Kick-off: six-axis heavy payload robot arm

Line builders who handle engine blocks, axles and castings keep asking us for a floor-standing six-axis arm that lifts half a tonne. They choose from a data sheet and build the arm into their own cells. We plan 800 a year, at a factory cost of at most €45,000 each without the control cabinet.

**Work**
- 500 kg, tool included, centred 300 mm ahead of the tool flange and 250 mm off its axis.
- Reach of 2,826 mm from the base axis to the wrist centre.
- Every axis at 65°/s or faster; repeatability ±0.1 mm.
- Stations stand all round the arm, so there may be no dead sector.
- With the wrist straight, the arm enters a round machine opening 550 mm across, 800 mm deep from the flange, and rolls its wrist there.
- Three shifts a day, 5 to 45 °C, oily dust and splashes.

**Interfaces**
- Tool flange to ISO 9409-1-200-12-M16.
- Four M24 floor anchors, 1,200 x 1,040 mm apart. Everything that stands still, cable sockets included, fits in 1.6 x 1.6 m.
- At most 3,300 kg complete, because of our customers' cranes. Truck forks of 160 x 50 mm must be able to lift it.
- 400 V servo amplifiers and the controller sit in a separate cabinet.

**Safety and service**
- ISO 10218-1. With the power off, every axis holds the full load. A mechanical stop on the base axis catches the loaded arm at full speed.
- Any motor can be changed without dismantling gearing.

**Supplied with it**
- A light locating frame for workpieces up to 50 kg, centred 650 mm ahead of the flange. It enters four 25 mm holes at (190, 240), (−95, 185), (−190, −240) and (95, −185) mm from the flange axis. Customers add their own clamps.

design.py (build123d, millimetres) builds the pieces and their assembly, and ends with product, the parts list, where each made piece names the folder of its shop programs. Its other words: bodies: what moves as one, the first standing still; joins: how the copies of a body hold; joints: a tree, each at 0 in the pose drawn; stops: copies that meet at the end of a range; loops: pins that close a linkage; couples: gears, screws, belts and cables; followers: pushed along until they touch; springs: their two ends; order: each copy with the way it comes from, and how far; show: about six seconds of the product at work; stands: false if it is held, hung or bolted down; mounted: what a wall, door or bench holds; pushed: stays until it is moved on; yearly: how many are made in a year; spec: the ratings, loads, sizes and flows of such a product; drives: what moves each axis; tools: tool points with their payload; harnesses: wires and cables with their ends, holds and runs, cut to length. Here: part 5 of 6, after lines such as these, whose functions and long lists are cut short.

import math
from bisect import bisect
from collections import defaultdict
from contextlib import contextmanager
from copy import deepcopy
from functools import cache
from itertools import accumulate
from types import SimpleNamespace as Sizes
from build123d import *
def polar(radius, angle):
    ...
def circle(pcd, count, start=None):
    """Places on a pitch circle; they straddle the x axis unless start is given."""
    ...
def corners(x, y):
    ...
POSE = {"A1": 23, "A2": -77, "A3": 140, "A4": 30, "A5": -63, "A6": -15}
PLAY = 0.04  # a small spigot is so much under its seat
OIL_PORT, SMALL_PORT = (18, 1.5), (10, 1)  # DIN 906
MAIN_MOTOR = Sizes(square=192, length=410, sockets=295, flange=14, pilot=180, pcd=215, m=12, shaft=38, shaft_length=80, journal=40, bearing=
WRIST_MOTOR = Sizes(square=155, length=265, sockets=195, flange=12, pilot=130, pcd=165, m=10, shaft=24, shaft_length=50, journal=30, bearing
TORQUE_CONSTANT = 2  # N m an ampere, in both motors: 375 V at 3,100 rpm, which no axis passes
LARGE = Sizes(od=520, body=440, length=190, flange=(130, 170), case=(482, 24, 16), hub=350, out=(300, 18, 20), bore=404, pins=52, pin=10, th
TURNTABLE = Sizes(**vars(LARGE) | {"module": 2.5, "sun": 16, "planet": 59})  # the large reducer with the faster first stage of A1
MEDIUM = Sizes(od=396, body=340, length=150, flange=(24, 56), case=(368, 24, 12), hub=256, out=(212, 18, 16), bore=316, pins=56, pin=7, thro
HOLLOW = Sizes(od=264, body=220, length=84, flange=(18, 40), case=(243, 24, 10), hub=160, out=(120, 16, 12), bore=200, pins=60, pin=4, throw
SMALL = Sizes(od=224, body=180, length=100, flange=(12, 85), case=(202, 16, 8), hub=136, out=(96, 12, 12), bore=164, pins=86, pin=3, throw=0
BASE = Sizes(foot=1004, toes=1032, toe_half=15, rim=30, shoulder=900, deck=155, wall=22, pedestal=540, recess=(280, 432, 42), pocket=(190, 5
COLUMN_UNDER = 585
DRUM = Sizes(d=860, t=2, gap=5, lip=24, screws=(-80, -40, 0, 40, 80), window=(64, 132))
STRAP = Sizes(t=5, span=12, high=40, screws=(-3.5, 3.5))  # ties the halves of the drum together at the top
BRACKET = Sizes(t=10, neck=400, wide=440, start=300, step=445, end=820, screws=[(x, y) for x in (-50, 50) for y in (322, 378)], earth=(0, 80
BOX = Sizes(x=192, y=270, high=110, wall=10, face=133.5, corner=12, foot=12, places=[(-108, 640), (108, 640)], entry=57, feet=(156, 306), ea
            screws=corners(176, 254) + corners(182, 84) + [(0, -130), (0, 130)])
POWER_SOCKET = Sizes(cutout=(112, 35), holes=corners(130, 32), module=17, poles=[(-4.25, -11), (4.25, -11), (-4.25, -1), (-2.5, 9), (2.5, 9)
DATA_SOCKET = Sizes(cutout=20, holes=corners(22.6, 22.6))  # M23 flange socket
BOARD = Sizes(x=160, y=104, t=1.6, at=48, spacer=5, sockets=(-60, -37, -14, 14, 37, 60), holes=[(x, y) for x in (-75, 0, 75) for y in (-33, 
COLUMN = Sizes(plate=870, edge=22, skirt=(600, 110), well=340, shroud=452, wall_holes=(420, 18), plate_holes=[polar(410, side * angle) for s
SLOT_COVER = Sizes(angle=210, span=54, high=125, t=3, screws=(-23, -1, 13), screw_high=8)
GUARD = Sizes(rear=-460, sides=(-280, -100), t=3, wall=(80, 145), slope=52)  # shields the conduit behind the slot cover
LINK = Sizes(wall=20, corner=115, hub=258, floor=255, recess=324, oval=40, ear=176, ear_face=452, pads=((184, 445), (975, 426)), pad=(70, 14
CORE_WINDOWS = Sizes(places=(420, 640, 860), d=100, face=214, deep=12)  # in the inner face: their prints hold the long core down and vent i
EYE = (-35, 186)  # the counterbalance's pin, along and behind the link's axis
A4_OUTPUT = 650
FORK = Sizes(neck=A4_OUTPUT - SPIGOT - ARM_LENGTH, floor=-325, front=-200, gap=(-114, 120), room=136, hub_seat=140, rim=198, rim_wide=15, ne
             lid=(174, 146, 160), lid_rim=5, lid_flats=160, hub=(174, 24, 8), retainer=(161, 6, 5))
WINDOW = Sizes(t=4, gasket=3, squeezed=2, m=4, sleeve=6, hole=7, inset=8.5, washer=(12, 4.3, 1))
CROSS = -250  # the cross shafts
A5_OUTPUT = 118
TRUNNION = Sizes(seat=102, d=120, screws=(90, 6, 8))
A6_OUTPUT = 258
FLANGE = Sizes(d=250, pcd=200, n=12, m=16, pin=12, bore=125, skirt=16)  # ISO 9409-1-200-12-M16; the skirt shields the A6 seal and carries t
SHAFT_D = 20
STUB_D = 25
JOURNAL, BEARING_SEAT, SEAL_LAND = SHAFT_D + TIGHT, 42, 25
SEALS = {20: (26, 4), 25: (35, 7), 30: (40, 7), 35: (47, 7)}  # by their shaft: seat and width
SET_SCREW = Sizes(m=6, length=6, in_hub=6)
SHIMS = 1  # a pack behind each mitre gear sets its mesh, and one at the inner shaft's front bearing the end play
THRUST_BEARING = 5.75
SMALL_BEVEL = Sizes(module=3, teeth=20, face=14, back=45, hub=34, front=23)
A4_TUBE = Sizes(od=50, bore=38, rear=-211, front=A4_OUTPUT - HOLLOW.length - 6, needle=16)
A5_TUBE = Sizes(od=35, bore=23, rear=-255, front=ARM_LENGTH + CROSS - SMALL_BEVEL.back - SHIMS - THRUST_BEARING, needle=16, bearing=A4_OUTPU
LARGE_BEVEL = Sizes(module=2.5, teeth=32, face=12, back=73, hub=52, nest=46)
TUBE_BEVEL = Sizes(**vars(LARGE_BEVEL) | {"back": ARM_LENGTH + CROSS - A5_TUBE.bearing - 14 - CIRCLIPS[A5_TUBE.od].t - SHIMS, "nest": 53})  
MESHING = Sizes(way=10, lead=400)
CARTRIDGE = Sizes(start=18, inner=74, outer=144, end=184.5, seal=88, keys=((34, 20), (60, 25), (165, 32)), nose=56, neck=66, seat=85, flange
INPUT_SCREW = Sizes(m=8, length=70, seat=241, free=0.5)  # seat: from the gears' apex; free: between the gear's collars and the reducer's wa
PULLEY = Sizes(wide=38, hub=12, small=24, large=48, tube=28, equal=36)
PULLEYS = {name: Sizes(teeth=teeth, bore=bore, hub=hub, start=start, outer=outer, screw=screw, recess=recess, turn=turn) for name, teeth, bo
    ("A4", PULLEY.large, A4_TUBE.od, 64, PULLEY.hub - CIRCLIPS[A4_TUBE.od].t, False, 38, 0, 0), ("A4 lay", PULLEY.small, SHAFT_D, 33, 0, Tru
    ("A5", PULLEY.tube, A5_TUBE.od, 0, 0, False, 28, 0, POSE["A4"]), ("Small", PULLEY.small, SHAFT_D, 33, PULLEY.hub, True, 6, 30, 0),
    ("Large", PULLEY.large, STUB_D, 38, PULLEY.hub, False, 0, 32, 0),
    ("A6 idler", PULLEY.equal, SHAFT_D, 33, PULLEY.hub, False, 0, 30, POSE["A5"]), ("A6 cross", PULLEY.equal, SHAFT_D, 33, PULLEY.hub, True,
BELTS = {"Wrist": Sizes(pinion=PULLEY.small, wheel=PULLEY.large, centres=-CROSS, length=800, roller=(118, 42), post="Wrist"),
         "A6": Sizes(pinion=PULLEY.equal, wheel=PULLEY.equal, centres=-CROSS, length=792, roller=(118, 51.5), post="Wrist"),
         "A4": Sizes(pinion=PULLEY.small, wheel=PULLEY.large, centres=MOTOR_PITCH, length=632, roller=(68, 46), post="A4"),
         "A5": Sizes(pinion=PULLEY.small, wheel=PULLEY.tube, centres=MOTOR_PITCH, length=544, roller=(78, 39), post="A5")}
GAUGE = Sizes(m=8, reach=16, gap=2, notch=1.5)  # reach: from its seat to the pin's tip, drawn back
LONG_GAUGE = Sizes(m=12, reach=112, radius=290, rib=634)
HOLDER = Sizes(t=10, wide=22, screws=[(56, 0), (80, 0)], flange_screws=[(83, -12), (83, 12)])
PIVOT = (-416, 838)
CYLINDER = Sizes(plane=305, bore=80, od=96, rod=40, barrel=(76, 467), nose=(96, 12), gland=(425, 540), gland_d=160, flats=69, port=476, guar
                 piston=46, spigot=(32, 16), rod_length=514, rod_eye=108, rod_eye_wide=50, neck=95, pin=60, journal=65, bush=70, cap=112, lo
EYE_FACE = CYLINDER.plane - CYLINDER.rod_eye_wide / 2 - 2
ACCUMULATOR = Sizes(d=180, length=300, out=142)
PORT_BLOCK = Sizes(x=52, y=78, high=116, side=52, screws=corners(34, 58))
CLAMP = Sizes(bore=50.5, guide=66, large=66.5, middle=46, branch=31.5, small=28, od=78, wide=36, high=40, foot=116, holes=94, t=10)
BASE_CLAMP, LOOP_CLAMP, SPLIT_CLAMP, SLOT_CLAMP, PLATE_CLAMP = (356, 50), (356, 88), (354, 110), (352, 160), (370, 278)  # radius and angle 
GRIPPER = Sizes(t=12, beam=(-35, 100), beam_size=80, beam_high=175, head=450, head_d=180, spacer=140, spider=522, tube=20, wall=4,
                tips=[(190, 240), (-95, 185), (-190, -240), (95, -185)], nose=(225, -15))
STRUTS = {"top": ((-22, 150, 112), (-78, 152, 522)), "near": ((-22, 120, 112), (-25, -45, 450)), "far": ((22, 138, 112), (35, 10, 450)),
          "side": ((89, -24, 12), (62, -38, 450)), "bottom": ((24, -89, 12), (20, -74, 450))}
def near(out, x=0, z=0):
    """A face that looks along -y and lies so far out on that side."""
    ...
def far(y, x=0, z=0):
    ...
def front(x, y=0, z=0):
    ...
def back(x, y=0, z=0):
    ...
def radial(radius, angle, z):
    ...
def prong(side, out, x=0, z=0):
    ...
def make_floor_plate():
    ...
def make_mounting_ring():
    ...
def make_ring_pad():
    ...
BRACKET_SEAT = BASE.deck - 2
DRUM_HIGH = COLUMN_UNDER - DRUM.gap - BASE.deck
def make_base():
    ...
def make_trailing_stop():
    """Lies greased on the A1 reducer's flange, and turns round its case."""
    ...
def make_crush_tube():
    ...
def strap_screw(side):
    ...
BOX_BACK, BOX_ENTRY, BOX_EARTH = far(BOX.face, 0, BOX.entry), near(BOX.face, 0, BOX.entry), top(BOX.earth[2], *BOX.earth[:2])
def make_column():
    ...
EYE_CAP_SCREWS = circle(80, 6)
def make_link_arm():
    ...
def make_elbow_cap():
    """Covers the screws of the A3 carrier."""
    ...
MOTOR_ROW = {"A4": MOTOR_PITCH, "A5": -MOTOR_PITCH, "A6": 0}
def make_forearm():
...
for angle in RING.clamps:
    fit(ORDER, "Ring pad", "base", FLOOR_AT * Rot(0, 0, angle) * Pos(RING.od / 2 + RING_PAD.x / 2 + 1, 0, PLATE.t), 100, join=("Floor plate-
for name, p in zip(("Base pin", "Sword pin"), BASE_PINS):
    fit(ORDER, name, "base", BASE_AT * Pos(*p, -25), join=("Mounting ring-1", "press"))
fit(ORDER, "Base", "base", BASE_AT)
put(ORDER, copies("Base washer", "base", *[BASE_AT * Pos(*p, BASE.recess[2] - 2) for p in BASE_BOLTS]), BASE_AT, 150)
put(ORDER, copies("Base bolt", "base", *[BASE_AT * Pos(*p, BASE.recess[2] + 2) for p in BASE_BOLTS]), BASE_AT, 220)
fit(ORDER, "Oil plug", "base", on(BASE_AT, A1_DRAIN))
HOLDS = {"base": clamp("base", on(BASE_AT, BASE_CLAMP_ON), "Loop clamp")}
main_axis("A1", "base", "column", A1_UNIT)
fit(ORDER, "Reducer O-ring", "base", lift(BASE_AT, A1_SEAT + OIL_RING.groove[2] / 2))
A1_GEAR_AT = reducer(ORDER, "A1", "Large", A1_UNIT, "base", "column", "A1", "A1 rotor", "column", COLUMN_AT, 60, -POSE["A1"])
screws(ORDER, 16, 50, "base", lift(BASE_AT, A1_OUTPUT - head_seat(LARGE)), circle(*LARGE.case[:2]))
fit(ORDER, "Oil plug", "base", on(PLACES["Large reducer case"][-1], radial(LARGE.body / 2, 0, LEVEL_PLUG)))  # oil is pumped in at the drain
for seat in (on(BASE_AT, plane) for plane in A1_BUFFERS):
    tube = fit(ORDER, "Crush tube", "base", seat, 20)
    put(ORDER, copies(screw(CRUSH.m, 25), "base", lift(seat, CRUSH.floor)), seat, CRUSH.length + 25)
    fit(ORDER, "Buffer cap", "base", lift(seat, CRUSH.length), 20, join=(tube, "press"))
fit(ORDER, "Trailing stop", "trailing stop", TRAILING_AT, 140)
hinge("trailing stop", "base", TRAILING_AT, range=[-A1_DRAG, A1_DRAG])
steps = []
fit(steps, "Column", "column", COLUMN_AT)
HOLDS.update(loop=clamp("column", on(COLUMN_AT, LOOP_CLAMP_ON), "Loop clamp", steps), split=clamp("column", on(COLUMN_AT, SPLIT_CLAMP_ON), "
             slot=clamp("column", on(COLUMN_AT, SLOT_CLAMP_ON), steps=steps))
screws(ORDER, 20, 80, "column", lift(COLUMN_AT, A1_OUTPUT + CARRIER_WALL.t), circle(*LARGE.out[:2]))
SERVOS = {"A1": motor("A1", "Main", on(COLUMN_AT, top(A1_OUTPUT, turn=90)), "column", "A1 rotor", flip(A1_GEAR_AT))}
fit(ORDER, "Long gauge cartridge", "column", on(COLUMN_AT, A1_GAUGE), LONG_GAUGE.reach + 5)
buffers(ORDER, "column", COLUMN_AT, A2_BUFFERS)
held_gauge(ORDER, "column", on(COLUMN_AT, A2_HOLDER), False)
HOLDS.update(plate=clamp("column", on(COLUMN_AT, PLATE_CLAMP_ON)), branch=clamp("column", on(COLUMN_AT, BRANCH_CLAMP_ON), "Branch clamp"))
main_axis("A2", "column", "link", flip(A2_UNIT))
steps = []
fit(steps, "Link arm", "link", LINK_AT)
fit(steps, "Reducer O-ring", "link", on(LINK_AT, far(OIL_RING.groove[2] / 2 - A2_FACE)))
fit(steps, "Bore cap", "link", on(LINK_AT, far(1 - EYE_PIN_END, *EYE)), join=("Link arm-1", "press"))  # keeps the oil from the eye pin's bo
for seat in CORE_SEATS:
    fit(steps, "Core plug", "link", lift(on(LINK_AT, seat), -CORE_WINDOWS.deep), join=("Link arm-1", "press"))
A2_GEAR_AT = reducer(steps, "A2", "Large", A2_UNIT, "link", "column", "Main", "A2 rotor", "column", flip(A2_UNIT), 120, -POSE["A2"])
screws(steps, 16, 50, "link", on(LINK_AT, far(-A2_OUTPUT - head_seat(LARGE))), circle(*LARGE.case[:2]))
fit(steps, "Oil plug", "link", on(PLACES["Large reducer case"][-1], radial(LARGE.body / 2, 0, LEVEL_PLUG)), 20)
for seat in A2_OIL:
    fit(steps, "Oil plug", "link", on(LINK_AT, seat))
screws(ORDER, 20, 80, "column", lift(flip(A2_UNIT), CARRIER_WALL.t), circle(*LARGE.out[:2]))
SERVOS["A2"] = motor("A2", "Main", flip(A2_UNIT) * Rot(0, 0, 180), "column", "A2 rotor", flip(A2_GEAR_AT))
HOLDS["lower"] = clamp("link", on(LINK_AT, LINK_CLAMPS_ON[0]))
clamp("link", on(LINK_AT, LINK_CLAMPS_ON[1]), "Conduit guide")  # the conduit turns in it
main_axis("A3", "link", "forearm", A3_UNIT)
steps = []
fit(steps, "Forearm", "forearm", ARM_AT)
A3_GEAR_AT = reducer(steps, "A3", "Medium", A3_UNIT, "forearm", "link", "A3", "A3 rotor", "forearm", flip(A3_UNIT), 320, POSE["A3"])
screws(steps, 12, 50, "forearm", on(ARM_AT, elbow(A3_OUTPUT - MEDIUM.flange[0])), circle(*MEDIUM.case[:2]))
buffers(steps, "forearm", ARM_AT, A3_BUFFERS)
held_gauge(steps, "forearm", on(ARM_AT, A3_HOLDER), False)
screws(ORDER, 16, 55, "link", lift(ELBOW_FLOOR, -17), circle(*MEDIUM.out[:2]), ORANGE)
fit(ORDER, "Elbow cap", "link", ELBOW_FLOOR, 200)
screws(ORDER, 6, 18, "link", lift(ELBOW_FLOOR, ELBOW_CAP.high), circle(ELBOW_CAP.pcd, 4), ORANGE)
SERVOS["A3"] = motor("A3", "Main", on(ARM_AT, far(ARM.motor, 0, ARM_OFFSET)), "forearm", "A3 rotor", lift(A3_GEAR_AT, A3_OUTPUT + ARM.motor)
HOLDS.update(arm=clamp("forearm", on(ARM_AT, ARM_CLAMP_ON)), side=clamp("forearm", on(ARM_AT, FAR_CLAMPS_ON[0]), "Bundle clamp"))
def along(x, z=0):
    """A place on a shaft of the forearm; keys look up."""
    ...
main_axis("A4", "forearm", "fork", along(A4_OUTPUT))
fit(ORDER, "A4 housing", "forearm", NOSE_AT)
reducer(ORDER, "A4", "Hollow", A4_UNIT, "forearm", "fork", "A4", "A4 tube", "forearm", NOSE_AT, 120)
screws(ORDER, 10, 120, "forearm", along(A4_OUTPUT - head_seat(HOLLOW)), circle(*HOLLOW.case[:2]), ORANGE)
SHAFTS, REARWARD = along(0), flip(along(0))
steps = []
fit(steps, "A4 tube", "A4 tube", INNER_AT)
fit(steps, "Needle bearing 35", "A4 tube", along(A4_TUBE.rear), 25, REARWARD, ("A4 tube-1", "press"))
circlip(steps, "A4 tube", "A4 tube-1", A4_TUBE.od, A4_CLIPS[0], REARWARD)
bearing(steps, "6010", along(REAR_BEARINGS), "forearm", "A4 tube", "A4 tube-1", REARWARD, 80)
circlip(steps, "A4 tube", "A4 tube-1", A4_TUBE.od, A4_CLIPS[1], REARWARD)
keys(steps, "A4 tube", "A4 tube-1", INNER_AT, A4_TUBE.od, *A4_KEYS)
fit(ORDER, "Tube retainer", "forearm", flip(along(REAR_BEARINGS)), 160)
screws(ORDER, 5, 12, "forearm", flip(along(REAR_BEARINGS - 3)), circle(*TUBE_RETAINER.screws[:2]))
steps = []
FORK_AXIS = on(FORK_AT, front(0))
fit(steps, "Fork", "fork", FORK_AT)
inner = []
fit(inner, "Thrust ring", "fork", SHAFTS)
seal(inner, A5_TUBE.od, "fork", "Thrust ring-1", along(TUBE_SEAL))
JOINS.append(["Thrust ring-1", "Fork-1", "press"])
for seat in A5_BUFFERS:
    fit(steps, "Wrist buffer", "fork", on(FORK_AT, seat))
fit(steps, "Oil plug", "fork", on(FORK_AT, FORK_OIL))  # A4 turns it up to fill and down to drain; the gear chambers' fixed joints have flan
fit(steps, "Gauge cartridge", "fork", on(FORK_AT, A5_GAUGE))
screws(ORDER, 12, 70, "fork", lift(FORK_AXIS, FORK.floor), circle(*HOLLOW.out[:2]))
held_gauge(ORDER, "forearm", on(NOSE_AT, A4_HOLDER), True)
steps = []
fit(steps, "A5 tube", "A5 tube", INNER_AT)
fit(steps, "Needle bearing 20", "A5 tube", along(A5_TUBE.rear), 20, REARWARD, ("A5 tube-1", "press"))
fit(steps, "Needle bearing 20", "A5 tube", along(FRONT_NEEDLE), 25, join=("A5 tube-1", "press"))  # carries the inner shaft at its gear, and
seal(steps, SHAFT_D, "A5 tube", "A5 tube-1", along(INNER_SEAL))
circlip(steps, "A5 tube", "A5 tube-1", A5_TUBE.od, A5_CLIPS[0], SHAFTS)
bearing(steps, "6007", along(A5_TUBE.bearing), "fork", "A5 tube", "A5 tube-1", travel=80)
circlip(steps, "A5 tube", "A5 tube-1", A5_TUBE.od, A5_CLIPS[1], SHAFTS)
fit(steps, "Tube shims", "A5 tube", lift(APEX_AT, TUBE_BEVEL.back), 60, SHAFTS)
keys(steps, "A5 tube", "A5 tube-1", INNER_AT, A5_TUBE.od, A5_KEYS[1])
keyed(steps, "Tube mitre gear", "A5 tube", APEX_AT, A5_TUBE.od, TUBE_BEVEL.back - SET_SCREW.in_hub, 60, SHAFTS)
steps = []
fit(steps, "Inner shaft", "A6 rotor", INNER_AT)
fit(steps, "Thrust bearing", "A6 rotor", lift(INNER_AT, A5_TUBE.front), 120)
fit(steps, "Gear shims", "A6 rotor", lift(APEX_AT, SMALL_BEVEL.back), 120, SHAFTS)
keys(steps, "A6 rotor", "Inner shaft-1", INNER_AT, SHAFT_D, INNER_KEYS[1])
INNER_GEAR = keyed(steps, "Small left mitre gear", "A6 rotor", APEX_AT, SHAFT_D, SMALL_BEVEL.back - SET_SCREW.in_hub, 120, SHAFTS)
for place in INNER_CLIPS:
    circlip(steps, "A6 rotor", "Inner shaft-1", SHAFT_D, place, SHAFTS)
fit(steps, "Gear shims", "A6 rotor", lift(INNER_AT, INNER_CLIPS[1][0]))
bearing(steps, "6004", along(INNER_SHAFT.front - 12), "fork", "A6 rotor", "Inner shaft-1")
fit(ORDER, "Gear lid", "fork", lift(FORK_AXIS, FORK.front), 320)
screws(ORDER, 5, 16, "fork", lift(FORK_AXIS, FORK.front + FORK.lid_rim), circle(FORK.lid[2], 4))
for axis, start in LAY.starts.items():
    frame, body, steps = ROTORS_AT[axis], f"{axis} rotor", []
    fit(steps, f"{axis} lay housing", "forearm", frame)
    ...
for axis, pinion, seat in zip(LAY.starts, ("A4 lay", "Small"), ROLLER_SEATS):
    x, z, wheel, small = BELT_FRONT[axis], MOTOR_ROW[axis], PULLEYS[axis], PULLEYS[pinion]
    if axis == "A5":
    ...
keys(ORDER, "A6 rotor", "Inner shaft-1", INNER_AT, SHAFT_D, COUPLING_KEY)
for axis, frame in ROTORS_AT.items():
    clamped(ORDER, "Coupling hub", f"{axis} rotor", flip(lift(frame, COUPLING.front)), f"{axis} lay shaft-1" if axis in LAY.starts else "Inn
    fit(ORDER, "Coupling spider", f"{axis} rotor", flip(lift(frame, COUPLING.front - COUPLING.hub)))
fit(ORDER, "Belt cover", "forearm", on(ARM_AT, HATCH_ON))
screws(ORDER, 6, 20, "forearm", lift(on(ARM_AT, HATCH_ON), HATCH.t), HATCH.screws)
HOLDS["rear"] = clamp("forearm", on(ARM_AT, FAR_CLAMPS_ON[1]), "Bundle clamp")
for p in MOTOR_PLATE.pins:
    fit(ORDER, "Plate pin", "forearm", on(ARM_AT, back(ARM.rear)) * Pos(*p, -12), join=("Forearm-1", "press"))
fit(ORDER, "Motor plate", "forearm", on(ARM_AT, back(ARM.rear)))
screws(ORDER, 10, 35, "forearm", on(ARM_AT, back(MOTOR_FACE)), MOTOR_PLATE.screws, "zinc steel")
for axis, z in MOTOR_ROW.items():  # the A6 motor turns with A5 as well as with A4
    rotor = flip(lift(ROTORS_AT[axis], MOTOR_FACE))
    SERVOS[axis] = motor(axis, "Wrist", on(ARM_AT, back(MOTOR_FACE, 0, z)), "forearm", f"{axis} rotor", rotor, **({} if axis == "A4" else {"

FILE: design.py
# ---------------------------------------------------------------- A5 and A6
def cartridge(outer, name, housing, parent, frame, gear, travel=150):
    """A mitre gear on its shaft, in two bearings; frame stands at the gears' apex."""
    steps = []
    case = fit(steps, housing, parent, frame)
    seal(steps, SEAL_LAND, parent, case, flip(lift(frame, CARTRIDGE.seal + SEALS[SEAL_LAND][1])))
    shaft = fit(steps, "Bevel shaft", name, frame, 130)
    bearing(steps, "6004", lift(frame, CARTRIDGE.inner), parent, name, shaft, flip(frame), 80)
    bearing(steps, "6004", lift(frame, CARTRIDGE.outer - 12), parent, name, shaft, travel=60)
    fit(steps, "Gear shims", name, lift(frame, CARTRIDGE.inner - SHIMS), 60, flip(frame))
    if gear != "Large":
        fit(steps, "Bevel spacer", name, lift(frame, SMALL_BEVEL.back), 60, flip(frame))
    keys(steps, name, shaft, frame, SHAFT_D, CARTRIDGE.keys[gear == "Large"])
    wheel = keyed(steps, f"{gear} mitre gear", name, frame, SHAFT_D, (LARGE_BEVEL if gear == "Large" else SMALL_BEVEL).back - SET_SCREW.in_hub, 70, flip(frame))
    keys(steps, name, shaft, frame, SHAFT_D, CARTRIDGE.keys[2])
    group(outer, name, steps, frame, travel, MESHING.lead * (1 if "left" in gear else -1))
    if housing == "Trunnion":
        screws(outer, 8, 50, parent, lift(frame, CARTRIDGE.outer - 9), circle(*TRUNNION.screws[:2]))
    else:
        screws(outer, 6, 20, parent, lift(frame, CARTRIDGE.outer), circle(*CARTRIDGE.screws[:2]))
    return wheel


def end_pulley(size, body, frame):
    pulley = fit(ORDER, f"{size} pulley", body, lift(frame, CARTRIDGE.outer))  # the screw in the shaft's end holds it
    seat = lift(frame, CARTRIDGE.outer + PULLEY.hub + PULLEY.wide - 9)
    if PULLEYS[size].bore == STUB_D:
        fit(ORDER, "Stub washer", body, seat)
        screws(ORDER, 10, 130, body, lift(seat, 2.5), [(0, 0)])
    else:
        end_screw(ORDER, body, seat)
    return pulley


A5_UNIT, A6_UNIT = on(FORK_AT, near(-A5_OUTPUT)), on(SWIVEL_AT, back(A6_OUTPUT))
FAR_AT, NEAR_AT, NECK_AT = on(FORK_AT, far(0)), on(SWIVEL_AT, near(0)), on(SWIVEL_AT, front(0))
main_axis("A5", "fork", "swivel", flip(A5_UNIT))
main_axis("A6", "swivel", "flange", flip(A6_UNIT))
steps = []
fit(steps, "Swivel housing", "swivel", SWIVEL_AT)
NECK_GEAR = cartridge(steps, "A6 input", "Cross housing", "swivel", NECK_AT, "Small", 170)
reducer(steps, "A6", "Small", A6_UNIT, "swivel", "flange", "A6", "A6 input", "swivel", NECK_AT, 60)
screws(steps, 8, 80, "swivel", lift(NECK_AT, A6_OUTPUT - head_seat(SMALL)), circle(*SMALL.case[:2]))
screws(steps, INPUT_SCREW.m, INPUT_SCREW.length, "A6 input", lift(NECK_AT, INPUT_SCREW.seat), [(0, 0)])
reducer(steps, "A5", "Hollow", A5_UNIT, "swivel", "fork", "A5", "A5 input", "fork", FAR_AT, 90, -POSE["A5"])
screws(steps, 10, 30, "swivel", on(SWIVEL_AT, far(A5_OUTPUT - head_seat(HOLLOW))), circle(*HOLLOW.case[:2]))
fit(steps, "Oil plug", "swivel", on(SWIVEL_AT, SWIVEL_OIL))
group(ORDER, "swivel", steps, SHAFTS, 300)

steps = []
fit(steps, "A5 hub", "fork", FAR_AT)
seal(steps, STUB_D + 5, "fork", "A5 hub-1", flip(lift(FAR_AT, A5_OUTPUT + 5)))
fit(steps, "A5 stub shaft", "A5 input", FAR_AT, 100)
bearing(steps, "6005", lift(FAR_AT, CARTRIDGE.outer - 12), "fork", "A5 input", "A5 stub shaft-1", travel=60)  # it floats: the reducer locates the shaft
keys(steps, "A5 input", "A5 stub shaft-1", FAR_AT, STUB_D, *STUB_KEYS)
group(ORDER, "A5 hub", steps, FAR_AT, 130)
screws(ORDER, 12, 40, "fork", lift(FAR_AT, HUB_FACE - 12), circle(*HOLLOW.out[:2]))
screws(ORDER, 8, 25, "fork", lift(FAR_AT, HUB_FACE), circle(*FORK.hub[:2]))

IDLER_GEAR = cartridge(ORDER, "A6 idler", "Trunnion", "swivel", NEAR_AT, "Small left", 190)
SUPPORT_AT = on(FORK_AT, near(FORK.room))
bearing(ORDER, "61824", lift(SUPPORT_AT, -16), "fork", "swivel", "Trunnion-1", travel=90)
fit(ORDER, "Bearing retainer", "fork", SUPPORT_AT, 80)
screws(ORDER, 5, 12, "fork", lift(SUPPORT_AT, 3), circle(*FORK.retainer[:2]))
hinge("A6 idler", "swivel", lift(NEAR_AT, CARTRIDGE.inner))
hinge("A5 tube", "fork", along(A4_OUTPUT))
hinge("A6 rotor", "fork", lift(FORK_AXIS, FORK.front))
COUPLES.append({"follows": "A6 idler", "drive": "A6 input", "ratio": 1, "between": [IDLER_GEAR, NECK_GEAR]})

for side, name, gear, (wheel_body, wheel_at), (source, source_gear) in ((1, "A5 cross", "Large", ("A5 input", FAR_AT), ("A5 tube", "Tube mitre gear-1")),
                                                                                     (-1, "A6 cross", "Small", ("A6 idler", NEAR_AT), ("A6 rotor", INNER_GEAR))):
    frame = on(FORK_AT, prong(side, 0, CROSS))
    mitre = cartridge(ORDER, name, "Cross housing", "fork", frame, gear, 190)
    hinge(name, "fork", lift(frame, CARTRIDGE.inner))
    stage, wheel, pinion = ("Wrist", "Large", "Small") if side > 0 else ("A6", "A6 idler", "A6 cross")
    driven = end_pulley(wheel, wheel_body, wheel_at)
    belt = fit(ORDER, f"{stage} belt", "fork", lift(frame, CARTRIDGE.outer + PULLEY.hub + PULLEY.wide / 2) * Rot(180 * (side > 0), 0, 0), source=frame)
    pulleys = [end_pulley(pinion, name, frame), driven]
    tensioner(stage, "fork", on(FORK_AT, roller_seat(side)))
    COUPLES += [{"follows": name, "drive": wheel_body, "between": pulleys, "belt": belt}, {"follows": source, "drive": name, "ratio": 1, "between": [source_gear, mitre]}]
    rim = on(FORK_AT, prong(side, FORK.rim))
    if side < 0:
        glazed(rim, cover_screws(side))
    else:
        sealed_cover("Cover gasket", "Wrist cover", "fork", rim, 6, 16, cover_screws(side))

fit(ORDER, "Tool flange", "flange", TOOL_AT)
screws(ORDER, 12, 35, "flange", lift(TOOL_AT, -18.5), circle(*SMALL.out[:2], 0))
held_gauge(ORDER, "swivel", on(SWIVEL_AT, A6_HOLDER), True, "Flange gauge holder", HOLDER.flange_screws)

# ---------------------------------------------------------------- counterbalance
STROKE_AT = on(CYLINDER_AT, front(0))
ROD_START = SPAN.length - CYLINDER.neck - CYLINDER.rod_length
EYE_AT, PIVOT_ON = on(CYLINDER_AT, near(0, SPAN.length)), on(CYLINDER_AT, near(0))
steps = []
fit(steps, "Cylinder eye", "cylinder", PIVOT_ON)
fit(steps, "Barrel", "cylinder", STROKE_AT, join=("Cylinder eye-1", "weld"))  # single-bevel butt weld all round, tested by ultrasound
for frame in (PIVOT_ON, flip(PIVOT_ON)):
    fit(steps, "Pin bush", "cylinder", lift(frame, 9), join=("Cylinder eye-1", "press"))
inner = []
fit(inner, "Piston rod", "rod", lift(STROKE_AT, ROD_START))
fit(inner, "Piston O-ring", "rod", lift(STROKE_AT, ROD_START - CYLINDER.spigot[1] / 2), 45, flip(STROKE_AT))
fit(inner, "Piston", "rod", lift(STROKE_AT, ROD_START), 50, flip(STROKE_AT))
fit(inner, "Piston seal", "rod", lift(STROKE_AT, ROD_START - 24), 30, flip(STROKE_AT))
group(steps, "piston", inner, STROKE_AT, 380)
fit(steps, "Breather", "cylinder", on(STROKE_AT, BARREL_VENT), 10)
fit(steps, "Lock ring", "cylinder", STROKE_AT, 320)
inner = []
fit(inner, "Gland", "cylinder", STROKE_AT)
fit(inner, "Gland O-ring", "cylinder", lift(STROKE_AT, GLAND_SEAT + 4), 45, flip(STROKE_AT))
group(steps, "gland", inner, STROKE_AT, 320)  # piston and rod eye are set with threadlocker
fit(steps, "Rod seal", "cylinder", lift(STROKE_AT, CYLINDER.gland[1] - 7), 200)
fit(steps, "Rod guard", "cylinder", STROKE_AT, 220)
fit(steps, "Rod wiper", "cylinder", lift(STROKE_AT, CYLINDER.guard[1] - 7), 200, join=("Rod guard-1", "press"))
fit(steps, "Rod boot", "cylinder", STROKE_AT, 220)
fit(steps, "Large band", "cylinder", lift(STROKE_AT, CYLINDER.guard[0] - 9), 220, join=("Rod boot-1", "clamp"), in_place="wound")
fit(steps, "Small band", "rod", lift(STROKE_AT, ROD_START + CYLINDER.rod_length - 11), 100)
inner = []
fit(inner, "Rod eye", "rod", EYE_AT)
bearing(inner, "5010", lift(EYE_AT, -20), "rod", "link", "Rod eye-1", travel=50)
fit(inner, "Eye shims", "link", lift(EYE_AT, EYE_FACE - CYLINDER.plane), 20, flip(EYE_AT))  # grease keeps them in the eye until the pin is in
group(steps, "rod eye", inner, STROKE_AT, 50)
for side, block, fitting in ((1, "Upper", "Pressure gauge"), (-1, "Lower", "Fill valve")):
    frame = on(STROKE_AT, gland_flat(side))
    fit(steps, "Port O-ring", "cylinder", lift(frame, -1))
    fit(steps, f"{block} port block", "cylinder", frame)
    screws(steps, 8, 130, "cylinder", lift(frame, PORT_BLOCK.high), PORT_BLOCK.screws)
    for name, ring, thick, port in (("Accumulator", "Sealing ring", 2, back(-PORT_BLOCK.x / 2, 0, ACCUMULATOR.out - CYLINDER.flats)),
                                    (fitting, "Gauge sealing ring", 1.5, prong(-side, PORT_BLOCK.y / 2, 0, PORT_BLOCK.side))):
        fit(steps, ring, "cylinder", on(frame, port), 20)
        fit(steps, name, "cylinder", lift(on(frame, port), thick), 20)
BLEED_AT = lift(on(STROKE_AT, gland_flat(1)), PORT_BLOCK.high)
fit(steps, "Gauge sealing ring", "cylinder", BLEED_AT, 20)
fit(steps, "Bleed screw", "cylinder", lift(BLEED_AT, 1.5), 20)
group(ORDER, "counterbalance", steps, flip(STROKE_AT), 200)
PIVOT_PIN_AT, EYE_PIN_AT = on(COLUMN_AT, near(0, *PIVOT)), on(LINK_AT, near(0, *EYE))
fit(ORDER, "Pivot pin", "column", PIVOT_PIN_AT, 200, join=("Column-1", "press"))
fit(ORDER, "Pivot cap", "column", lift(PIVOT_PIN_AT, PIVOT_END))
screws(ORDER, 12, 30, "column", lift(PIVOT_PIN_AT, PIVOT_END + 8), [(0, 0)], "zinc steel")
fit(ORDER, "Eye pin", "link", EYE_PIN_AT, 230)  # it draws out with its cap once the oil is let off
fit(ORDER, "Eye cap", "link", lift(EYE_PIN_AT, LINK.ear_face))
screws(ORDER, 8, 20, "link", lift(EYE_PIN_AT, LINK.ear_face + 8), EYE_CAP_SCREWS)
screws(ORDER, 12, 25, "link", lift(EYE_PIN_AT, LINK.ear_face + 8), [(0, 0)])
for name in ("Screw M8x20", "Screw M12x25", "Screw M10x30"):  # bright on the eye cap and the wrist motors
    PIECES[name]["finish"] = "zinc steel"
hinge("cylinder", "column", PIVOT_ON)
JOINTS.append({"name": "rod", "type": "slide", "on": "cylinder", "moves": "rod", "at": point(STROKE_AT, z=CYLINDER.port), "axis": way(STROKE_AT),
               "range": [CYLINDER.barrel[0] + BARREL_WELD.spigot + CYLINDER.piston - ROD_START, CYLINDER.barrel[1] - ROD_START]})

# ---------------------------------------------------------------- gripper frame, fillet welded in a jig
# A light frame: the 500 kg are the flange's rating. It has its locators; the clamps that suit a workpiece are left out
steps = []
fit(steps, "Gripper hub", "flange", TOOL_AT)
fit(steps, "Gripper beam", "flange", TOOL_AT * Pos(0, GRIPPER.beam_high, GRIPPER.beam[0]), 20, TOOL_AT * Rot(-90, 0, 0), ("Gripper hub-1", "weld"))
fit(steps, "Gripper end plate", "flange", TOOL_AT * Pos(0, GRIPPER.beam_high - 10, GRIPPER.beam[1]), join=("Gripper beam-1", "weld"))
fit(steps, "Gripper beak", "flange", TOOL_AT * Pos(0, GRIPPER.beam_high + 24, GRIPPER.beam[1] + GRIPPER.t), join=("Gripper end plate-1", "weld"))

for name, (start, end) in STRUTS.items():
    tube = fit(steps, f"{name.capitalize()} strut", "flange", on(TOOL_AT, strut_run(name)[2]), 20, join=("Gripper hub-1" if start[2] == GRIPPER.t else "Gripper end plate-1", "weld"))
    JOINS.append([tube, "Gripper head-1" if end[2] == GRIPPER.head else "Gripper spider-1", "weld"])
fit(steps, "Gripper head", "flange", lift(TOOL_AT, GRIPPER.head), 100)
fit(steps, "Gripper drum", "flange", lift(TOOL_AT, GRIPPER.head + GRIPPER.t), join=("Gripper head-1", "weld"))
SPIDER_AT = lift(TOOL_AT, GRIPPER.spider)
fit(steps, "Gripper spider", "flange", SPIDER_AT, join=("Gripper drum-1", "weld"))
put(steps, copies("Locator", "flange", *[SPIDER_AT * Pos(*p, GRIPPER.t) for p in GRIPPER.tips]), TOOL_AT, 20)
for x, y in GRIPPER.tips:
    steps.append({"put": copies("Screw M12x30", "flange", flip(SPIDER_AT * Pos(x, y))), "path": [way(TOOL_AT, z=-32), way(TOOL_AT, x, y, 0)]})
fit(ORDER, "Tool pin", "flange", TOOL_AT * Pos(0, FLANGE.pcd / 2, -13), join=("Tool flange-1", "press"))
group(ORDER, "gripper", steps, TOOL_AT, 60)
for x, y in GRIPPER_SCREWS:
    ORDER.append({"put": copies(screw(FLANGE.m, 35), "flange", TOOL_AT * Pos(x, y, GRIPPER.t)), "path": [way(TOOL_AT, z=37), way(TOOL_AT, math.copysign(200, x), 0, 0)]})

# ---------------------------------------------------------------- boxes, harness and covers
BRACKET_AT = lift(BASE_AT, BRACKET_SEAT)
fit(ORDER, "Box bracket", "base", BRACKET_AT, 40)
screws(ORDER, 10, 25, "base", lift(BRACKET_AT, BRACKET.t), BRACKET.screws)
# The works' earth conductor goes under this screw. The plated bracket lies on bare faces of the base and the boxes, and bonds them.
fit(ORDER, "Earth washer", "base", BRACKET_AT * Pos(*BRACKET.earth, BRACKET.t))
screws(ORDER, 8, 12, "base", lift(BRACKET_AT, BRACKET.t + 1.6), [BRACKET.earth], "zinc steel")
BOXES = dict(zip(("Board", "Power"), (BRACKET_AT * Pos(*p, BRACKET.t) for p in BOX.places)))
for (name, frame), gland, socket, m, length, sizes in zip(BOXES.items(), ("Signal", "Power"), ("Data", "Power"), (3, 4), (8, 10), (DATA_SOCKET, POWER_SOCKET)):
    steps, entry = [], on(frame, BOX_ENTRY)
    fit(steps, f"{name} box", "base", frame)
    HOLDS[gland.lower()] = {"by": fit(steps, f"{gland} gland", "base", entry), "at": point(entry, z=4), "along": way(entry)}
    fit(steps, f"{gland} gland nut", "base", lift(flip(entry), BOX.wall), 20)
    fit(steps, f"{socket} socket", "base", on(frame, BOX_BACK))
    screws(steps, m, length, "base", lift(on(frame, BOX_BACK), m), sizes.holes, "zinc steel")
    group(ORDER, f"{name.lower()} box", steps, frame, 40)
    screws(ORDER, 6, 20, "base", lift(frame, BOX.foot), corners(*BOX.feet))
EARTH_AT = on(BOXES["Power"], BOX_EARTH)
screws(ORDER, 6, 12, "base", lift(EARTH_AT, 1), [(0, 0)])  # over the earth wire's lug
EARTH_SCREW = BODIES["base"][-1]
BOARD_AT = BOXES["Board"] * Pos(0, BOARD.at, BOX.wall + BOARD.spacer)
put(ORDER, copies("Board spacer", "base", *[BOARD_AT * Pos(*p, -BOARD.spacer) for p in BOARD.holes]), BOARD_AT, 120)
fit(ORDER, "Resolver board", "base", BOARD_AT, 120)
screws(ORDER, 3, 12, "base", lift(BOARD_AT, BOARD.t), BOARD.holes, "zinc steel")
LAST_BEFORE_WIRING = BODIES["base"][-1]
for frame in BOXES.values():
    sealed_cover("Box gasket", "Box lid", "base", lift(frame, BOX.high), 4, 12, BOX.screws)
DECK_AT = lift(BASE_AT, BASE.deck)
for name, middle, angles in (("Front", 270, DRUM.screws), ("Rear", 90, DRUM.screws[:2] + DRUM.screws[3:])):
    frame, steps = DECK_AT * Rot(0, 0, middle), [] if name == "Front" else ORDER
    fit(steps, f"{name} drum half", "base", frame, 480, on(frame, front(0)))
    for side in (-1, 1):
        if name == "Front":
            fit(steps, "Drum strap", "base", lift(frame, DRUM_HIGH - STRAP.high) * Rot(0, 0, 90 * side))
        screws(steps, 5, 8, "base", on(frame, strap_screw(side)), [(0, 0)])
    if name == "Front":
        group(ORDER, "front drum half", steps, on(frame, front(0)), 520)
    for angle in angles:
        screws(ORDER, 6, 12, "base", on(frame, radial(DRUM.d / 2, angle, DRUM.lip / 2)), [(0, 0)])
COVER_AT = COLUMN_AT * Pos(0, 0, COLUMN_UNDER + 2) * Rot(0, 0, SLOT_COVER.angle)
steps = []
fit(steps, "Slot cover", "column", COVER_AT)
fit(steps, "Conduit guard", "column", on(COLUMN_AT, front(GUARD.rear, sum(GUARD.sides) / 2, COLUMN_UNDER + 2)), 60, back(0).location, ("Slot cover-1", "weld"))
group(ORDER, "slot cover", steps, on(COVER_AT, front(0)), 200)
for angle in SLOT_COVER.screws:
    screws(ORDER, 6, 12, "column", on(COVER_AT, radial(COLUMN.plate / 2 + SLOT_COVER.t, angle, SLOT_COVER.screw_high)), [(0, 0)])


# ================================================================ harness
# The cabinet, which is left out, holds the six servo amplifiers, the brake outputs and the stop circuit; a stop takes torque and brake voltage off, and the permanent-magnet brakes close.
# Power socket: 3 x 400 V from the amplifiers, at stall 30 A (90 for a second) to each of A1 to A3 and 11 A (33) to each of A4 to A6; 24 V to each brake, 2 and 0.9 A. One screened servo cable a motor, with a thinner pair for its brake.
# Data socket: 24 V, 0.7 A and the RS-485 line to the resolver board, which makes 5 V and 3.3 V. One screened cable from it to each motor's resolver and temperature sensor.
# Each screen is earthed all round, in its box's gland and in the shell of its plug; the motors' earth cores meet the box through the socket's frame and the earth lead.
def drum_point(radius, angle, z):
    return point(COLUMN_AT, *polar(radius, angle), z)


POWER_AT, DATA_AT = on(BOXES["Power"], BOX_BACK), on(BOXES["Board"], BOX_BACK)
ENDS, CABLES = {}, []
for k, (axis, servo) in enumerate(SERVOS.items()):
    for (mouth, out), end, plug in zip(motor_sockets(servo.sizes), ("motor", "resolver"), (f"M{servo.sizes.plug} 6", "M17 9")):
        ENDS[f"{axis} {end}"] = {"on": servo.housing, "by": plug, "at": point(servo.frame, *mouth), "out": way(servo.frame, *out), "keyed": "by its length and label"}
    module = POWER_AT * Pos(POWER_SOCKET.module * (k - 2.5), 0, -18)
    ENDS[f"{axis} module"] = {"on": "Power socket-1", "by": "screw", "at": point(module), "out": way(module, z=-1), "row": way(module, 0, 1, 0), "amps": 40, "mm2": 10,
                              "pins": {str(pin): point(module, *p) for pin, p in enumerate(POWER_SOCKET.poles, 1)}}
    ENDS[f"{axis} input"] = {"board": "Resolver board-1", "ref": f"J{k + 1}", "fitted_in_place": True, "keyed": "by its length and label"}
    amps, (core, pair, across, brake) = servo.sizes.stall / TORQUE_CONSTANT, (10, 1.5, 16.5, 2) if servo.sizes is MAIN_MOTOR else (2.5, 1, 10, 0.9)
    cores = (("U", "black", amps), ("V", "brown", amps), ("PE", "green-yellow", 0), ("brake+", f"red {pair} mm2", brake), ("brake-", f"blue {pair} mm2", brake), ("W", "grey", amps))
    CABLES.append({"kind": f"4x{core}+2x{pair} PTFE screened robot cable", "d": across, "from": f"{axis} module", "to": f"{axis} motor",
                   "cores": [[f"{axis} {net}", str(pin), str(pin), colour, load] for pin, (net, colour, load) in enumerate(cores, 1)]})
    cores = zip(("EXC_P", "EXC_N", *(f"{name}{k + 1}_{pole}" for name in ("SIN", "COS") for pole in "PN"), f"TEMP{k + 1}", "GND"), ("white", "brown", "green", "yellow", "grey", "pink", "red", "blue"))
    CABLES.append({"kind": "8x0.25 screened robot cable, twisted in pairs", "from": f"{axis} input", "to": f"{axis} resolver",
                   "cores": [[net, str(pin), str(pin), colour, 0.05] for pin, (net, colour) in enumerate(cores, 1)]})

CONDUIT = "conduit 38"
LOOP_R, LOOP_LOW, LOOP_HIGH = LOOP_CLAMP[0], BASE.deck + CLAMP.high, COLUMN_UNDER - CLAMP.high
RUNS = [
    *([f"{axis} module", 259, "power"] for axis in SERVOS),
    *([f"{axis} input", length, "signal"] for axis, length in zip(SERVOS, (155, 146, 141, 141, 146, 155))),
    {"via": ["power", 280, "base"], "cover": "braid"},
    {"via": ["signal", 450, point(BASE_AT, -20, 365, 212), point(BASE_AT, 120, 325, 200), "base"], "cover": "braid"},
    {"via": ["base", 2430, *(drum_point(LOOP_R, a, LOOP_LOW) for a in (35, 10, -15, -45, -62)), drum_point(LOOP_R, -82, LOOP_LOW + 51), drum_point(LOOP_R, -91, (LOOP_LOW + LOOP_HIGH) / 2),
             drum_point(LOOP_R, -82, LOOP_HIGH - 51), *(drum_point(LOOP_R, a, LOOP_HIGH) for a in (-62, -40, -10, 20, 45, 68)), "loop"], "cover": "conduit 50"},
    {"via": ["loop", 135, "split"], "cover": "braid"},
    {"via": ["split", 330, point(COLUMN_AT, -215, 262, 600), "branch"], "cover": "braid"},
    ["branch", 520, point(COLUMN_AT, -225, 290, 890), point(COLUMN_AT, -120, 370, 900), "A1 motor"],
    ["branch", 500, point(COLUMN_AT, -200, 270, 900), point(COLUMN_AT, -50, 310, 915), "A1 resolver"],
    ["branch", 745, point(COLUMN_AT, -120, 255, 1000), "A2 motor"],
    ["branch", 730, point(COLUMN_AT, -120, 245, 975), "A2 resolver"],
    {"via": ["split", 307, "slot"], "cover": "braid"},
    {"via": ["slot", 790, drum_point(352, 195, 595), point(COLUMN_AT, -265, -265, 648), point(COLUMN_AT, -140, -370, 650), "plate"], "cover": CONDUIT},
    {"via": ["plate", 845, point(COLUMN_AT, 284, -385, 665), point(LINK_AT, -265, -385, -20), "lower"], "cover": CONDUIT},
    {"via": ["lower", 1930, point(LINK_AT, 200, -385, -25), point(LINK_AT, 950, -345, -15), point(LINK_AT, 1138, -345, -15), point(LINK_AT, 1275, -410, -45),
             point(LINK_AT, 1310, -460, -138), point(ARM_AT, 170, -430, 250), point(ARM_AT, 290, -260, 235), "arm"], "cover": CONDUIT},
    ["arm", 670, point(ARM_AT, 300, 150, 195), point(ARM_AT, 315, 350, 80), "A3 motor"],
    ["arm", 630, point(ARM_AT, 285, 150, 210), point(ARM_AT, 280, 360, 125), "A3 resolver"],
    {"via": ["arm", 370, point(ARM_AT, 250, 120, 195), "side"], "cover": "braid"},
    {"via": ["side", 372, point(ARM_AT, -50, 170, 176), "rear"], "cover": "braid"},
    *(["rear", length, f"{axis} {end}"] for axis, lengths in zip(MOTOR_ROW, ((255, 285), (435, 400), (300, 280))) for end, length in zip(("motor", "resolver"), lengths)),
]
HARNESSES = [
    {"name": "Arm", "after": LAST_BEFORE_WIRING, "ends": ENDS, "holds": HOLDS, "runs": RUNS, "cables": CABLES},
    {"name": "Data lead", "after": LAST_BEFORE_WIRING,
     "ends": {"socket": {"on": "Data socket-1", "by": "solder", "at": point(DATA_AT, z=-14), "out": way(DATA_AT, z=-1), "row": way(DATA_AT, 1, 0, 0), "pitch": 3},
              "board": {"board": "Resolver board-1", "ref": "J7"}},
     "runs": [{"via": ["socket", 115, point(DATA_AT, 25, -12, -48), "board"], "cover": "twisted"}],
     "wires": [[net, f"socket.{pin}", f"board.{pin}", f"AWG22 {colour}", load]
               for pin, (net, colour, load) in enumerate((("+24V_IN", "red", 0.7), ("GND", "black", 0.7), ("RS485_A", "green", 0.05), ("RS485_B", "yellow", 0.05)), 1)]},
    {"name": "Earth lead", "after": LAST_BEFORE_WIRING,
     "ends": {"socket": {"on": "Power socket-1", "by": "ferrule", "at": point(POWER_AT, 52, 10, -18), "out": way(POWER_AT, z=-1)},
              "box": {"on": EARTH_SCREW, "by": "ring M6", "at": point(EARTH_AT), "out": way(EARTH_AT, 0, 1, 0), "row": way(EARTH_AT)}},
     "runs": [["socket", 145, "box"]],
     "wires": [["PE", "socket.1", "box.1", "10 mm2 green-yellow"]]},
]


def placed(name, piece):
    return [place * piece for place in PLACES[name]]


if __name__ == "__main__":
    assembly = Compound(children=[
        *placed("Floor plate", make_floor_plate()),  # Floor plate
        *placed("Mounting ring", make_mounting_ring()),  # Mounting ring
        *placed("Ring pad", make_ring_pad()),  # Ring pad
        *placed("Base pin", make_dowel(20, 50)),  # Base pin
        *placed("Sword pin", make_sword_pin()),  # Sword pin
        *placed("Base", make_base()),  # Base
        *placed("Base washer", make_ring(44, 25, 0, 4)),  # Base washer
        *placed("Base bolt", make_base_bolt()),  # Base bolt
        *placed("Oil plug", make_oil_plug(OIL_PORT[0], 12, 8)),  # Oil plug
        *placed("Small oil plug", make_oil_plug(SMALL_PORT[0], 8, 5)),  # Small oil plug
        *placed("Loop clamp", make_clamp(CLAMP.large)),  # Loop clamp
        *placed("Screw M8x20", make_screw(8, 20)),  # Screw M8x20
        *placed("Reducer O-ring", make_o_ring(*O_RINGS["Reducer"])),  # Reducer O-ring
        *placed("Large reducer case", make_reducer_case(LARGE)),  # Large reducer case
        *placed("Large reducer carrier", make_reducer_carrier(LARGE)),  # Large reducer carrier
        *placed("Main input gear", make_input_gear("A2")),  # Main input gear
        *placed("A1 input gear", make_input_gear("A1")),  # A1 input gear
        *placed("Large reducer bearing", make_reducer_bearing(LARGE)),  # Large reducer bearing
        *placed("Large reducer seal", make_reducer_seal(LARGE)),  # Large reducer seal
        *placed("Large reducer crank", make_reducer_crank(LARGE)),  # Large reducer crank
        *placed("A1 reducer crank", make_reducer_crank(TURNTABLE)),  # A1 reducer crank
        *placed("Large reducer disc", make_reducer_disc(LARGE)),  # Large reducer disc
        *placed("Screw M16x50", make_screw(16, 50)),  # Screw M16x50
        *placed("Crush tube", make_crush_tube()),  # Crush tube
        *placed("Buffer cap", make_buffer_cap()),  # Buffer cap
        *placed("Trailing stop", make_trailing_stop()),  # Trailing stop
        *placed("Column", make_column()),  # Column
        *placed("Sleeve clamp", make_clamp(CLAMP.middle)),  # Sleeve clamp
        *placed("Conduit clamp", make_clamp(CLAMP.bore)),  # Conduit clamp
        *placed("Screw M20x80", make_screw(20, 80)),  # Screw M20x80
        *placed("Main motor housing", make_motor_housing(MAIN_MOTOR)),  # Main motor housing
        *placed("Main motor stator", make_motor_stator(MAIN_MOTOR)),  # Main motor stator
        *placed("Main motor brake", make_motor_brake(MAIN_MOTOR)),  # Main motor brake
        *placed("Main motor resolver", make_motor_resolver(MAIN_MOTOR)),  # Main motor resolver
        *placed("Main motor bearing", make_motor_bearing(MAIN_MOTOR)),  # Main motor bearing
        *placed("Main motor rotor", make_motor_rotor(MAIN_MOTOR)),  # Main motor rotor
        *placed("Screw M12x35", make_screw(12, 35)),  # Screw M12x35
        *placed("Gauge cartridge", make_gauge_cartridge(GAUGE)),  # Gauge cartridge
        *placed("Gauge holder", make_gauge_holder()),  # Gauge holder
        *placed("Flange gauge holder", make_flange_gauge_holder()),  # Flange gauge holder
        *placed("Long gauge cartridge", make_gauge_cartridge(LONG_GAUGE)),  # Long gauge cartridge
        *placed("Stop buffer", make_stop_buffer()),  # Stop buffer
        *placed("Bundle clamp", make_clamp(CLAMP.small)),  # Bundle clamp
        *placed("Branch clamp", make_clamp(CLAMP.branch)),  # Branch clamp
        *placed("Link arm", make_link_arm()),  # Link arm
        *placed("Bore cap", make_bore_cap(CYLINDER.pin - 10, 7)),  # Bore cap
        *placed("Core plug", make_bore_cap(CORE_WINDOWS.d, CORE_WINDOWS.deep)),  # Core plug
        *placed("Conduit guide", make_clamp(CLAMP.guide)),  # Conduit guide
        *placed("Forearm", make_forearm()),  # Forearm
        *placed("Medium reducer case", make_reducer_case(MEDIUM)),  # Medium reducer case
        *placed("Medium reducer carrier", make_reducer_carrier(MEDIUM)),  # Medium reducer carrier
        *placed("A3 input gear", make_input_gear("A3")),  # A3 input gear
        *placed("Medium reducer bearing", make_reducer_bearing(MEDIUM)),  # Medium reducer bearing
        *placed("Medium reducer seal", make_reducer_seal(MEDIUM)),  # Medium reducer seal
        *placed("Medium reducer crank", make_reducer_crank(MEDIUM)),  # Medium reducer crank
        *placed("Medium reducer disc", make_reducer_disc(MEDIUM)),  # Medium reducer disc
        *placed("Screw M12x50", make_screw(12, 50)),  # Screw M12x50
        *placed("Screw M16x55", make_screw(16, 55)),  # Screw M16x55
        *placed("Elbow cap", make_elbow_cap()),  # Elbow cap
        *placed("Screw M6x18", make_screw(6, 18)),  # Screw M6x18
        *placed("A4 housing", make_a4_housing()),  # A4 housing
        *placed("Hollow reducer case", make_reducer_case(HOLLOW)),  # Hollow reducer case
        *placed("Hollow reducer carrier", make_reducer_carrier(HOLLOW)),  # Hollow reducer carrier
        *placed("A4 input gear", make_input_gear("A4")),  # A4 input gear
        *placed("Hollow reducer bearing", make_reducer_bearing(HOLLOW)),  # Hollow reducer bearing
        *placed("Hollow reducer seal", make_reducer_seal(HOLLOW)),  # Hollow reducer seal
        *placed("Hollow reducer crank", make_reducer_crank(HOLLOW)),  # Hollow reducer crank
        *placed("Hollow reducer disc", make_reducer_disc(HOLLOW)),  # Hollow reducer disc
        *placed("Screw M10x130", make_screw(10, 130)),  # Screw M10x130
        *placed("Screw M10x120", make_screw(10, 120)),  # Screw M10x120
        *placed("A4 tube", make_a4_tube()),  # A4 tube
        *placed("Needle bearing 35", make_ring(42, A5_TUBE.od + PLAY, 0, A4_TUBE.needle)),  # Needle bearing 35
        *placed("Key 6x18", make_key(SHAFT_D, 18)),  # Key 6x18
        *placed("Key 6x20", make_key(SHAFT_D, 20)),  # Key 6x20
        *placed("Key 6x25", make_key(SHAFT_D, 25)),  # Key 6x25
        *placed("Key 6x32", make_key(SHAFT_D, 32)),  # Key 6x32
        *placed("Key 8x36", make_key(STUB_D, 36)),  # Key 8x36
        *placed("Key 10x25", make_key(A5_TUBE.od, 25)),  # Key 10x25
        *placed("Key 14x28", make_key(A4_TUBE.od, 28)),  # Key 14x28
        *placed("Key 14x32", make_key(A4_TUBE.od, 32)),  # Key 14x32
        *placed("Bearing 6010 outer ring", make_bearing_ring("6010", True)),  # Bearing 6010 outer ring
        *placed("Bearing 6010 inner ring", make_bearing_ring("6010", False)),  # Bearing 6010 inner ring
        *placed("A4 pulley", make_pulley(PULLEYS["A4"])),  # A4 pulley
        *placed("Set screw", make_set_screw()),  # Set screw
        *placed("Thrust ring", make_thrust_ring()),  # Thrust ring
        *placed("Shaft seal 35", make_shaft_seal(35)),  # Shaft seal 35
        *placed("Shaft seal 30", make_shaft_seal(30)),  # Shaft seal 30
        *placed("Shaft seal 25", make_shaft_seal(25)),  # Shaft seal 25
        *placed("Shaft seal 20", make_shaft_seal(20)),  # Shaft seal 20

        *placed("Fork", make_fork()),  # Fork
        *placed("Bearing 6007 outer ring", make_bearing_ring("6007", True)),  # Bearing 6007 outer ring
        *placed("Bearing 6007 inner ring", make_bearing_ring("6007", False)),  # Bearing 6007 inner ring
        *placed("Wrist buffer", make_wrist_buffer()),  # Wrist buffer
        *placed("Screw M12x70", make_screw(12, 70)),  # Screw M12x70
        *placed("A5 tube", make_a5_tube()),  # A5 tube
        *placed("Needle bearing 20", make_ring(26, SHAFT_D + PLAY, 0, A5_TUBE.needle)),  # Needle bearing 20
        *placed("Tube mitre gear", make_mitre_gear(TUBE_BEVEL, A5_TUBE.od, -1)),  # Tube mitre gear
        *placed("A5 pulley", make_pulley(PULLEYS["A5"])),  # A5 pulley
        *placed("Inner shaft", make_inner_shaft()),  # Inner shaft
        *placed("Thrust bearing", make_ring(35, SHAFT_D + 0.1, 0, THRUST_BEARING)),  # Thrust bearing
        *placed("Small mitre gear", make_mitre_gear(SMALL_BEVEL, SHAFT_D, 1)),  # Small mitre gear
        *placed("Small left mitre gear", make_mitre_gear(SMALL_BEVEL, SHAFT_D, -1)),  # Small left mitre gear
        *placed("Gear shims", make_ring(28, SHAFT_D + 0.1, 0, SHIMS)),  # Gear shims
        *placed("Tube shims", make_ring(45, A5_TUBE.od + 0.1, 0, SHIMS)),  # Tube shims
        *placed("Circlip 20", make_circlip(SHAFT_D)),  # Circlip 20
        *placed("Circlip 35", make_circlip(A5_TUBE.od)),  # Circlip 35
        *placed("Circlip 50", make_circlip(A4_TUBE.od)),  # Circlip 50
        *placed("Coupling spider", make_coupling_spider()),  # Coupling spider
        *placed("Motor hub", make_coupling_hub(WRIST_MOTOR.shaft)),  # Motor hub
        *placed("Coupling hub", make_coupling_hub(SHAFT_D)),  # Coupling hub
        *placed("Gear lid", make_gear_lid()),  # Gear lid
        *placed("Bearing 6004 outer ring", make_bearing_ring("6004", True)),  # Bearing 6004 outer ring
        *placed("Bearing 6004 inner ring", make_bearing_ring("6004", False)),  # Bearing 6004 inner ring
        *placed("Bearing 6005 outer ring", make_bearing_ring("6005", True)),  # Bearing 6005 outer ring
        *placed("Bearing 6005 inner ring", make_bearing_ring("6005", False)),  # Bearing 6005 inner ring
        *placed("Screw M5x16", make_screw(5, 16)),  # Screw M5x16
        *placed("Belt cover", make_belt_cover()),  # Belt cover
        *placed("Tube retainer", make_tube_retainer()),  # Tube retainer
        *placed("A4 lay housing", make_a4_lay_housing()),  # A4 lay housing
        *placed("A4 lay shaft", make_a4_lay_shaft()),  # A4 lay shaft
        *placed("A5 lay housing", make_a5_lay_housing()),  # A5 lay housing
        *placed("A5 lay shaft", make_a5_lay_shaft()),  # A5 lay shaft
        *placed("Small pulley", make_pulley(PULLEYS["Small"])),  # Small pulley
        *placed("A4 roller post", make_a4_roller_post()),  # A4 roller post
        *placed("Tension roller", make_tension_roller()),  # Tension roller
        *placed("Screw M10x50", make_screw(10, 50)),  # Screw M10x50
        *placed("A4 belt", make_belt(BELTS["A4"])),  # A4 belt
        *placed("A5 roller post", make_a5_roller_post()),  # A5 roller post
        *placed("Screw M10x90", make_screw(10, 90)),  # Screw M10x90
        *placed("A5 belt", make_belt(BELTS["A5"])),  # A5 belt
        *placed("Plate pin", make_dowel(8, 24)),  # Plate pin
        *placed("Motor plate", make_motor_plate()),  # Motor plate
        *placed("Screw M10x35", make_screw(10, 35)),  # Screw M10x35
        *placed("Wrist motor housing", make_motor_housing(WRIST_MOTOR)),  # Wrist motor housing
        *placed("Wrist motor stator", make_motor_stator(WRIST_MOTOR)),  # Wrist motor stator
        *placed("Wrist motor brake", make_motor_brake(WRIST_MOTOR)),  # Wrist motor brake
        *placed("Wrist motor resolver", make_motor_resolver(WRIST_MOTOR)),  # Wrist motor resolver
        *placed("Wrist motor bearing", make_motor_bearing(WRIST_MOTOR)),  # Wrist motor bearing
        *placed("Wrist motor rotor", make_motor_rotor(WRIST_MOTOR)),  # Wrist motor rotor
        *placed("Screw M10x30", make_screw(10, 30)),  # Screw M10x30
        *placed("Swivel housing", make_swivel_housing()),  # Swivel housing
        *placed("Cross housing", make_cross_housing()),  # Cross housing
        *placed("Bevel shaft", make_bevel_shaft()),  # Bevel shaft
        *placed("Bevel spacer", make_bevel_spacer()),  # Bevel spacer
        *placed("Screw M6x20", make_screw(6, 20)),  # Screw M6x20
        *placed("Small reducer case", make_reducer_case(SMALL)),  # Small reducer case
        *placed("Small reducer carrier", make_reducer_carrier(SMALL)),  # Small reducer carrier
        *placed("A6 input gear", make_input_gear("A6")),  # A6 input gear
        *placed("Small reducer bearing", make_reducer_bearing(SMALL)),  # Small reducer bearing
        *placed("Small reducer seal", make_reducer_seal(SMALL)),  # Small reducer seal
        *placed("Small reducer crank", make_reducer_crank(SMALL)),  # Small reducer crank
        *placed("Small reducer disc", make_reducer_disc(SMALL)),  # Small reducer disc
        *placed("Screw M8x80", make_screw(8, 80)),  # Screw M8x80
        *placed("Screw M8x70", make_screw(INPUT_SCREW.m, INPUT_SCREW.length)),  # Screw M8x70
        *placed("A5 input gear", make_input_gear("A5")),  # A5 input gear
        *placed("A5 hub", make_a5_hub()),  # A5 hub
        *placed("A5 stub shaft", make_a5_stub_shaft()),  # A5 stub shaft
        *placed("Screw M12x40", make_screw(12, 40)),  # Screw M12x40
        *placed("Screw M8x25", make_screw(8, 25)),  # Screw M8x25
        *placed("Trunnion", make_trunnion()),  # Trunnion
        *placed("Screw M8x50", make_screw(8, 50)),  # Screw M8x50
        *placed("Bearing 61824 outer ring", make_bearing_ring("61824", True)),  # Bearing 61824 outer ring
        *placed("Bearing 61824 inner ring", make_bearing_ring("61824", False)),  # Bearing 61824 inner ring
        *placed("Bearing retainer", make_bearing_retainer()),  # Bearing retainer
        *placed("Screw M5x12", make_screw(5, 12)),  # Screw M5x12
        *placed("Large mitre gear", make_mitre_gear(LARGE_BEVEL, SHAFT_D, 1)),  # Large mitre gear
        *placed("End washer", make_ring(24, 8.4, 0, 2)),  # End washer
        *placed("Stub washer", make_ring(30, 10.5, 0, 2.5)),  # Stub washer
        *placed("Screw M8x16", make_screw(8, 16)),  # Screw M8x16
        *placed("Large pulley", make_pulley(PULLEYS["Large"])),  # Large pulley
        *placed("A6 cross pulley", make_pulley(PULLEYS["A6 cross"])),  # A6 cross pulley
        *placed("A6 idler pulley", make_pulley(PULLEYS["A6 idler"])),  # A6 idler pulley
        *placed("A4 lay pulley", make_pulley(PULLEYS["A4 lay"])),  # A4 lay pulley
        *placed("Wrist roller post", make_wrist_roller_post()),  # Wrist roller post
        *placed("Screw M10x60", make_screw(10, 60)),  # Screw M10x60
        *placed("Wrist belt", make_belt(BELTS["Wrist"])),  # Wrist belt
        *placed("A6 belt", make_belt(BELTS["A6"])),  # A6 belt
        *placed("Cover gasket", make_cover_gasket()),  # Cover gasket
        *placed("Wrist cover", make_wrist_cover()),  # Wrist cover
        *placed("Screw M6x16", make_screw(6, 16)),  # Screw M6x16
        *placed("Window gasket", make_window_gasket()),  # Window gasket
        *placed("Wrist window", make_wrist_window()),  # Wrist window
        *placed("Window sleeve", make_ring(WINDOW.sleeve, WINDOW.washer[1], 0, WINDOW.squeezed + WINDOW.t)),  # Window sleeve
        *placed("Window washer", make_ring(*WINDOW.washer[:2], 0, WINDOW.washer[2])),  # Window washer
        *placed("Screw M4x16", make_screw(4, 16)),  # Screw M4x16
        *placed("Tool flange", make_tool_flange()),  # Tool flange
        *placed("Cylinder eye", make_cylinder_eye()),  # Cylinder eye
        *placed("Barrel", make_barrel()),  # Barrel
        *placed("Pin bush", make_ring(CYLINDER.bush + 0.09, CYLINDER.journal + 0.06, 0, 40)),  # Pin bush
        *placed("Piston rod", make_piston_rod()),  # Piston rod
        *placed("Piston O-ring", make_o_ring(*O_RINGS["Piston"])),  # Piston O-ring
        *placed("Piston", make_piston()),  # Piston
        *placed("Piston seal", make_ring(CYLINDER.bore + 1, CYLINDER.bore - 8, 0, 8)),  # Piston seal
        *placed("Gland", make_gland()),  # Gland
        *placed("Gland O-ring", make_o_ring(*O_RINGS["Gland"])),  # Gland O-ring
        *placed("Rod seal", make_ring(50, CYLINDER.rod - 1.2, 0, 7)),  # Rod seal
        *placed("Rod guard", make_rod_guard()),  # Rod guard
        *placed("Rod wiper", make_ring(50.2, CYLINDER.rod - 0.8, 0, 7)),  # Rod wiper
        *placed("Breather", make_nipple(5, 5, 8, 8)),  # Breather
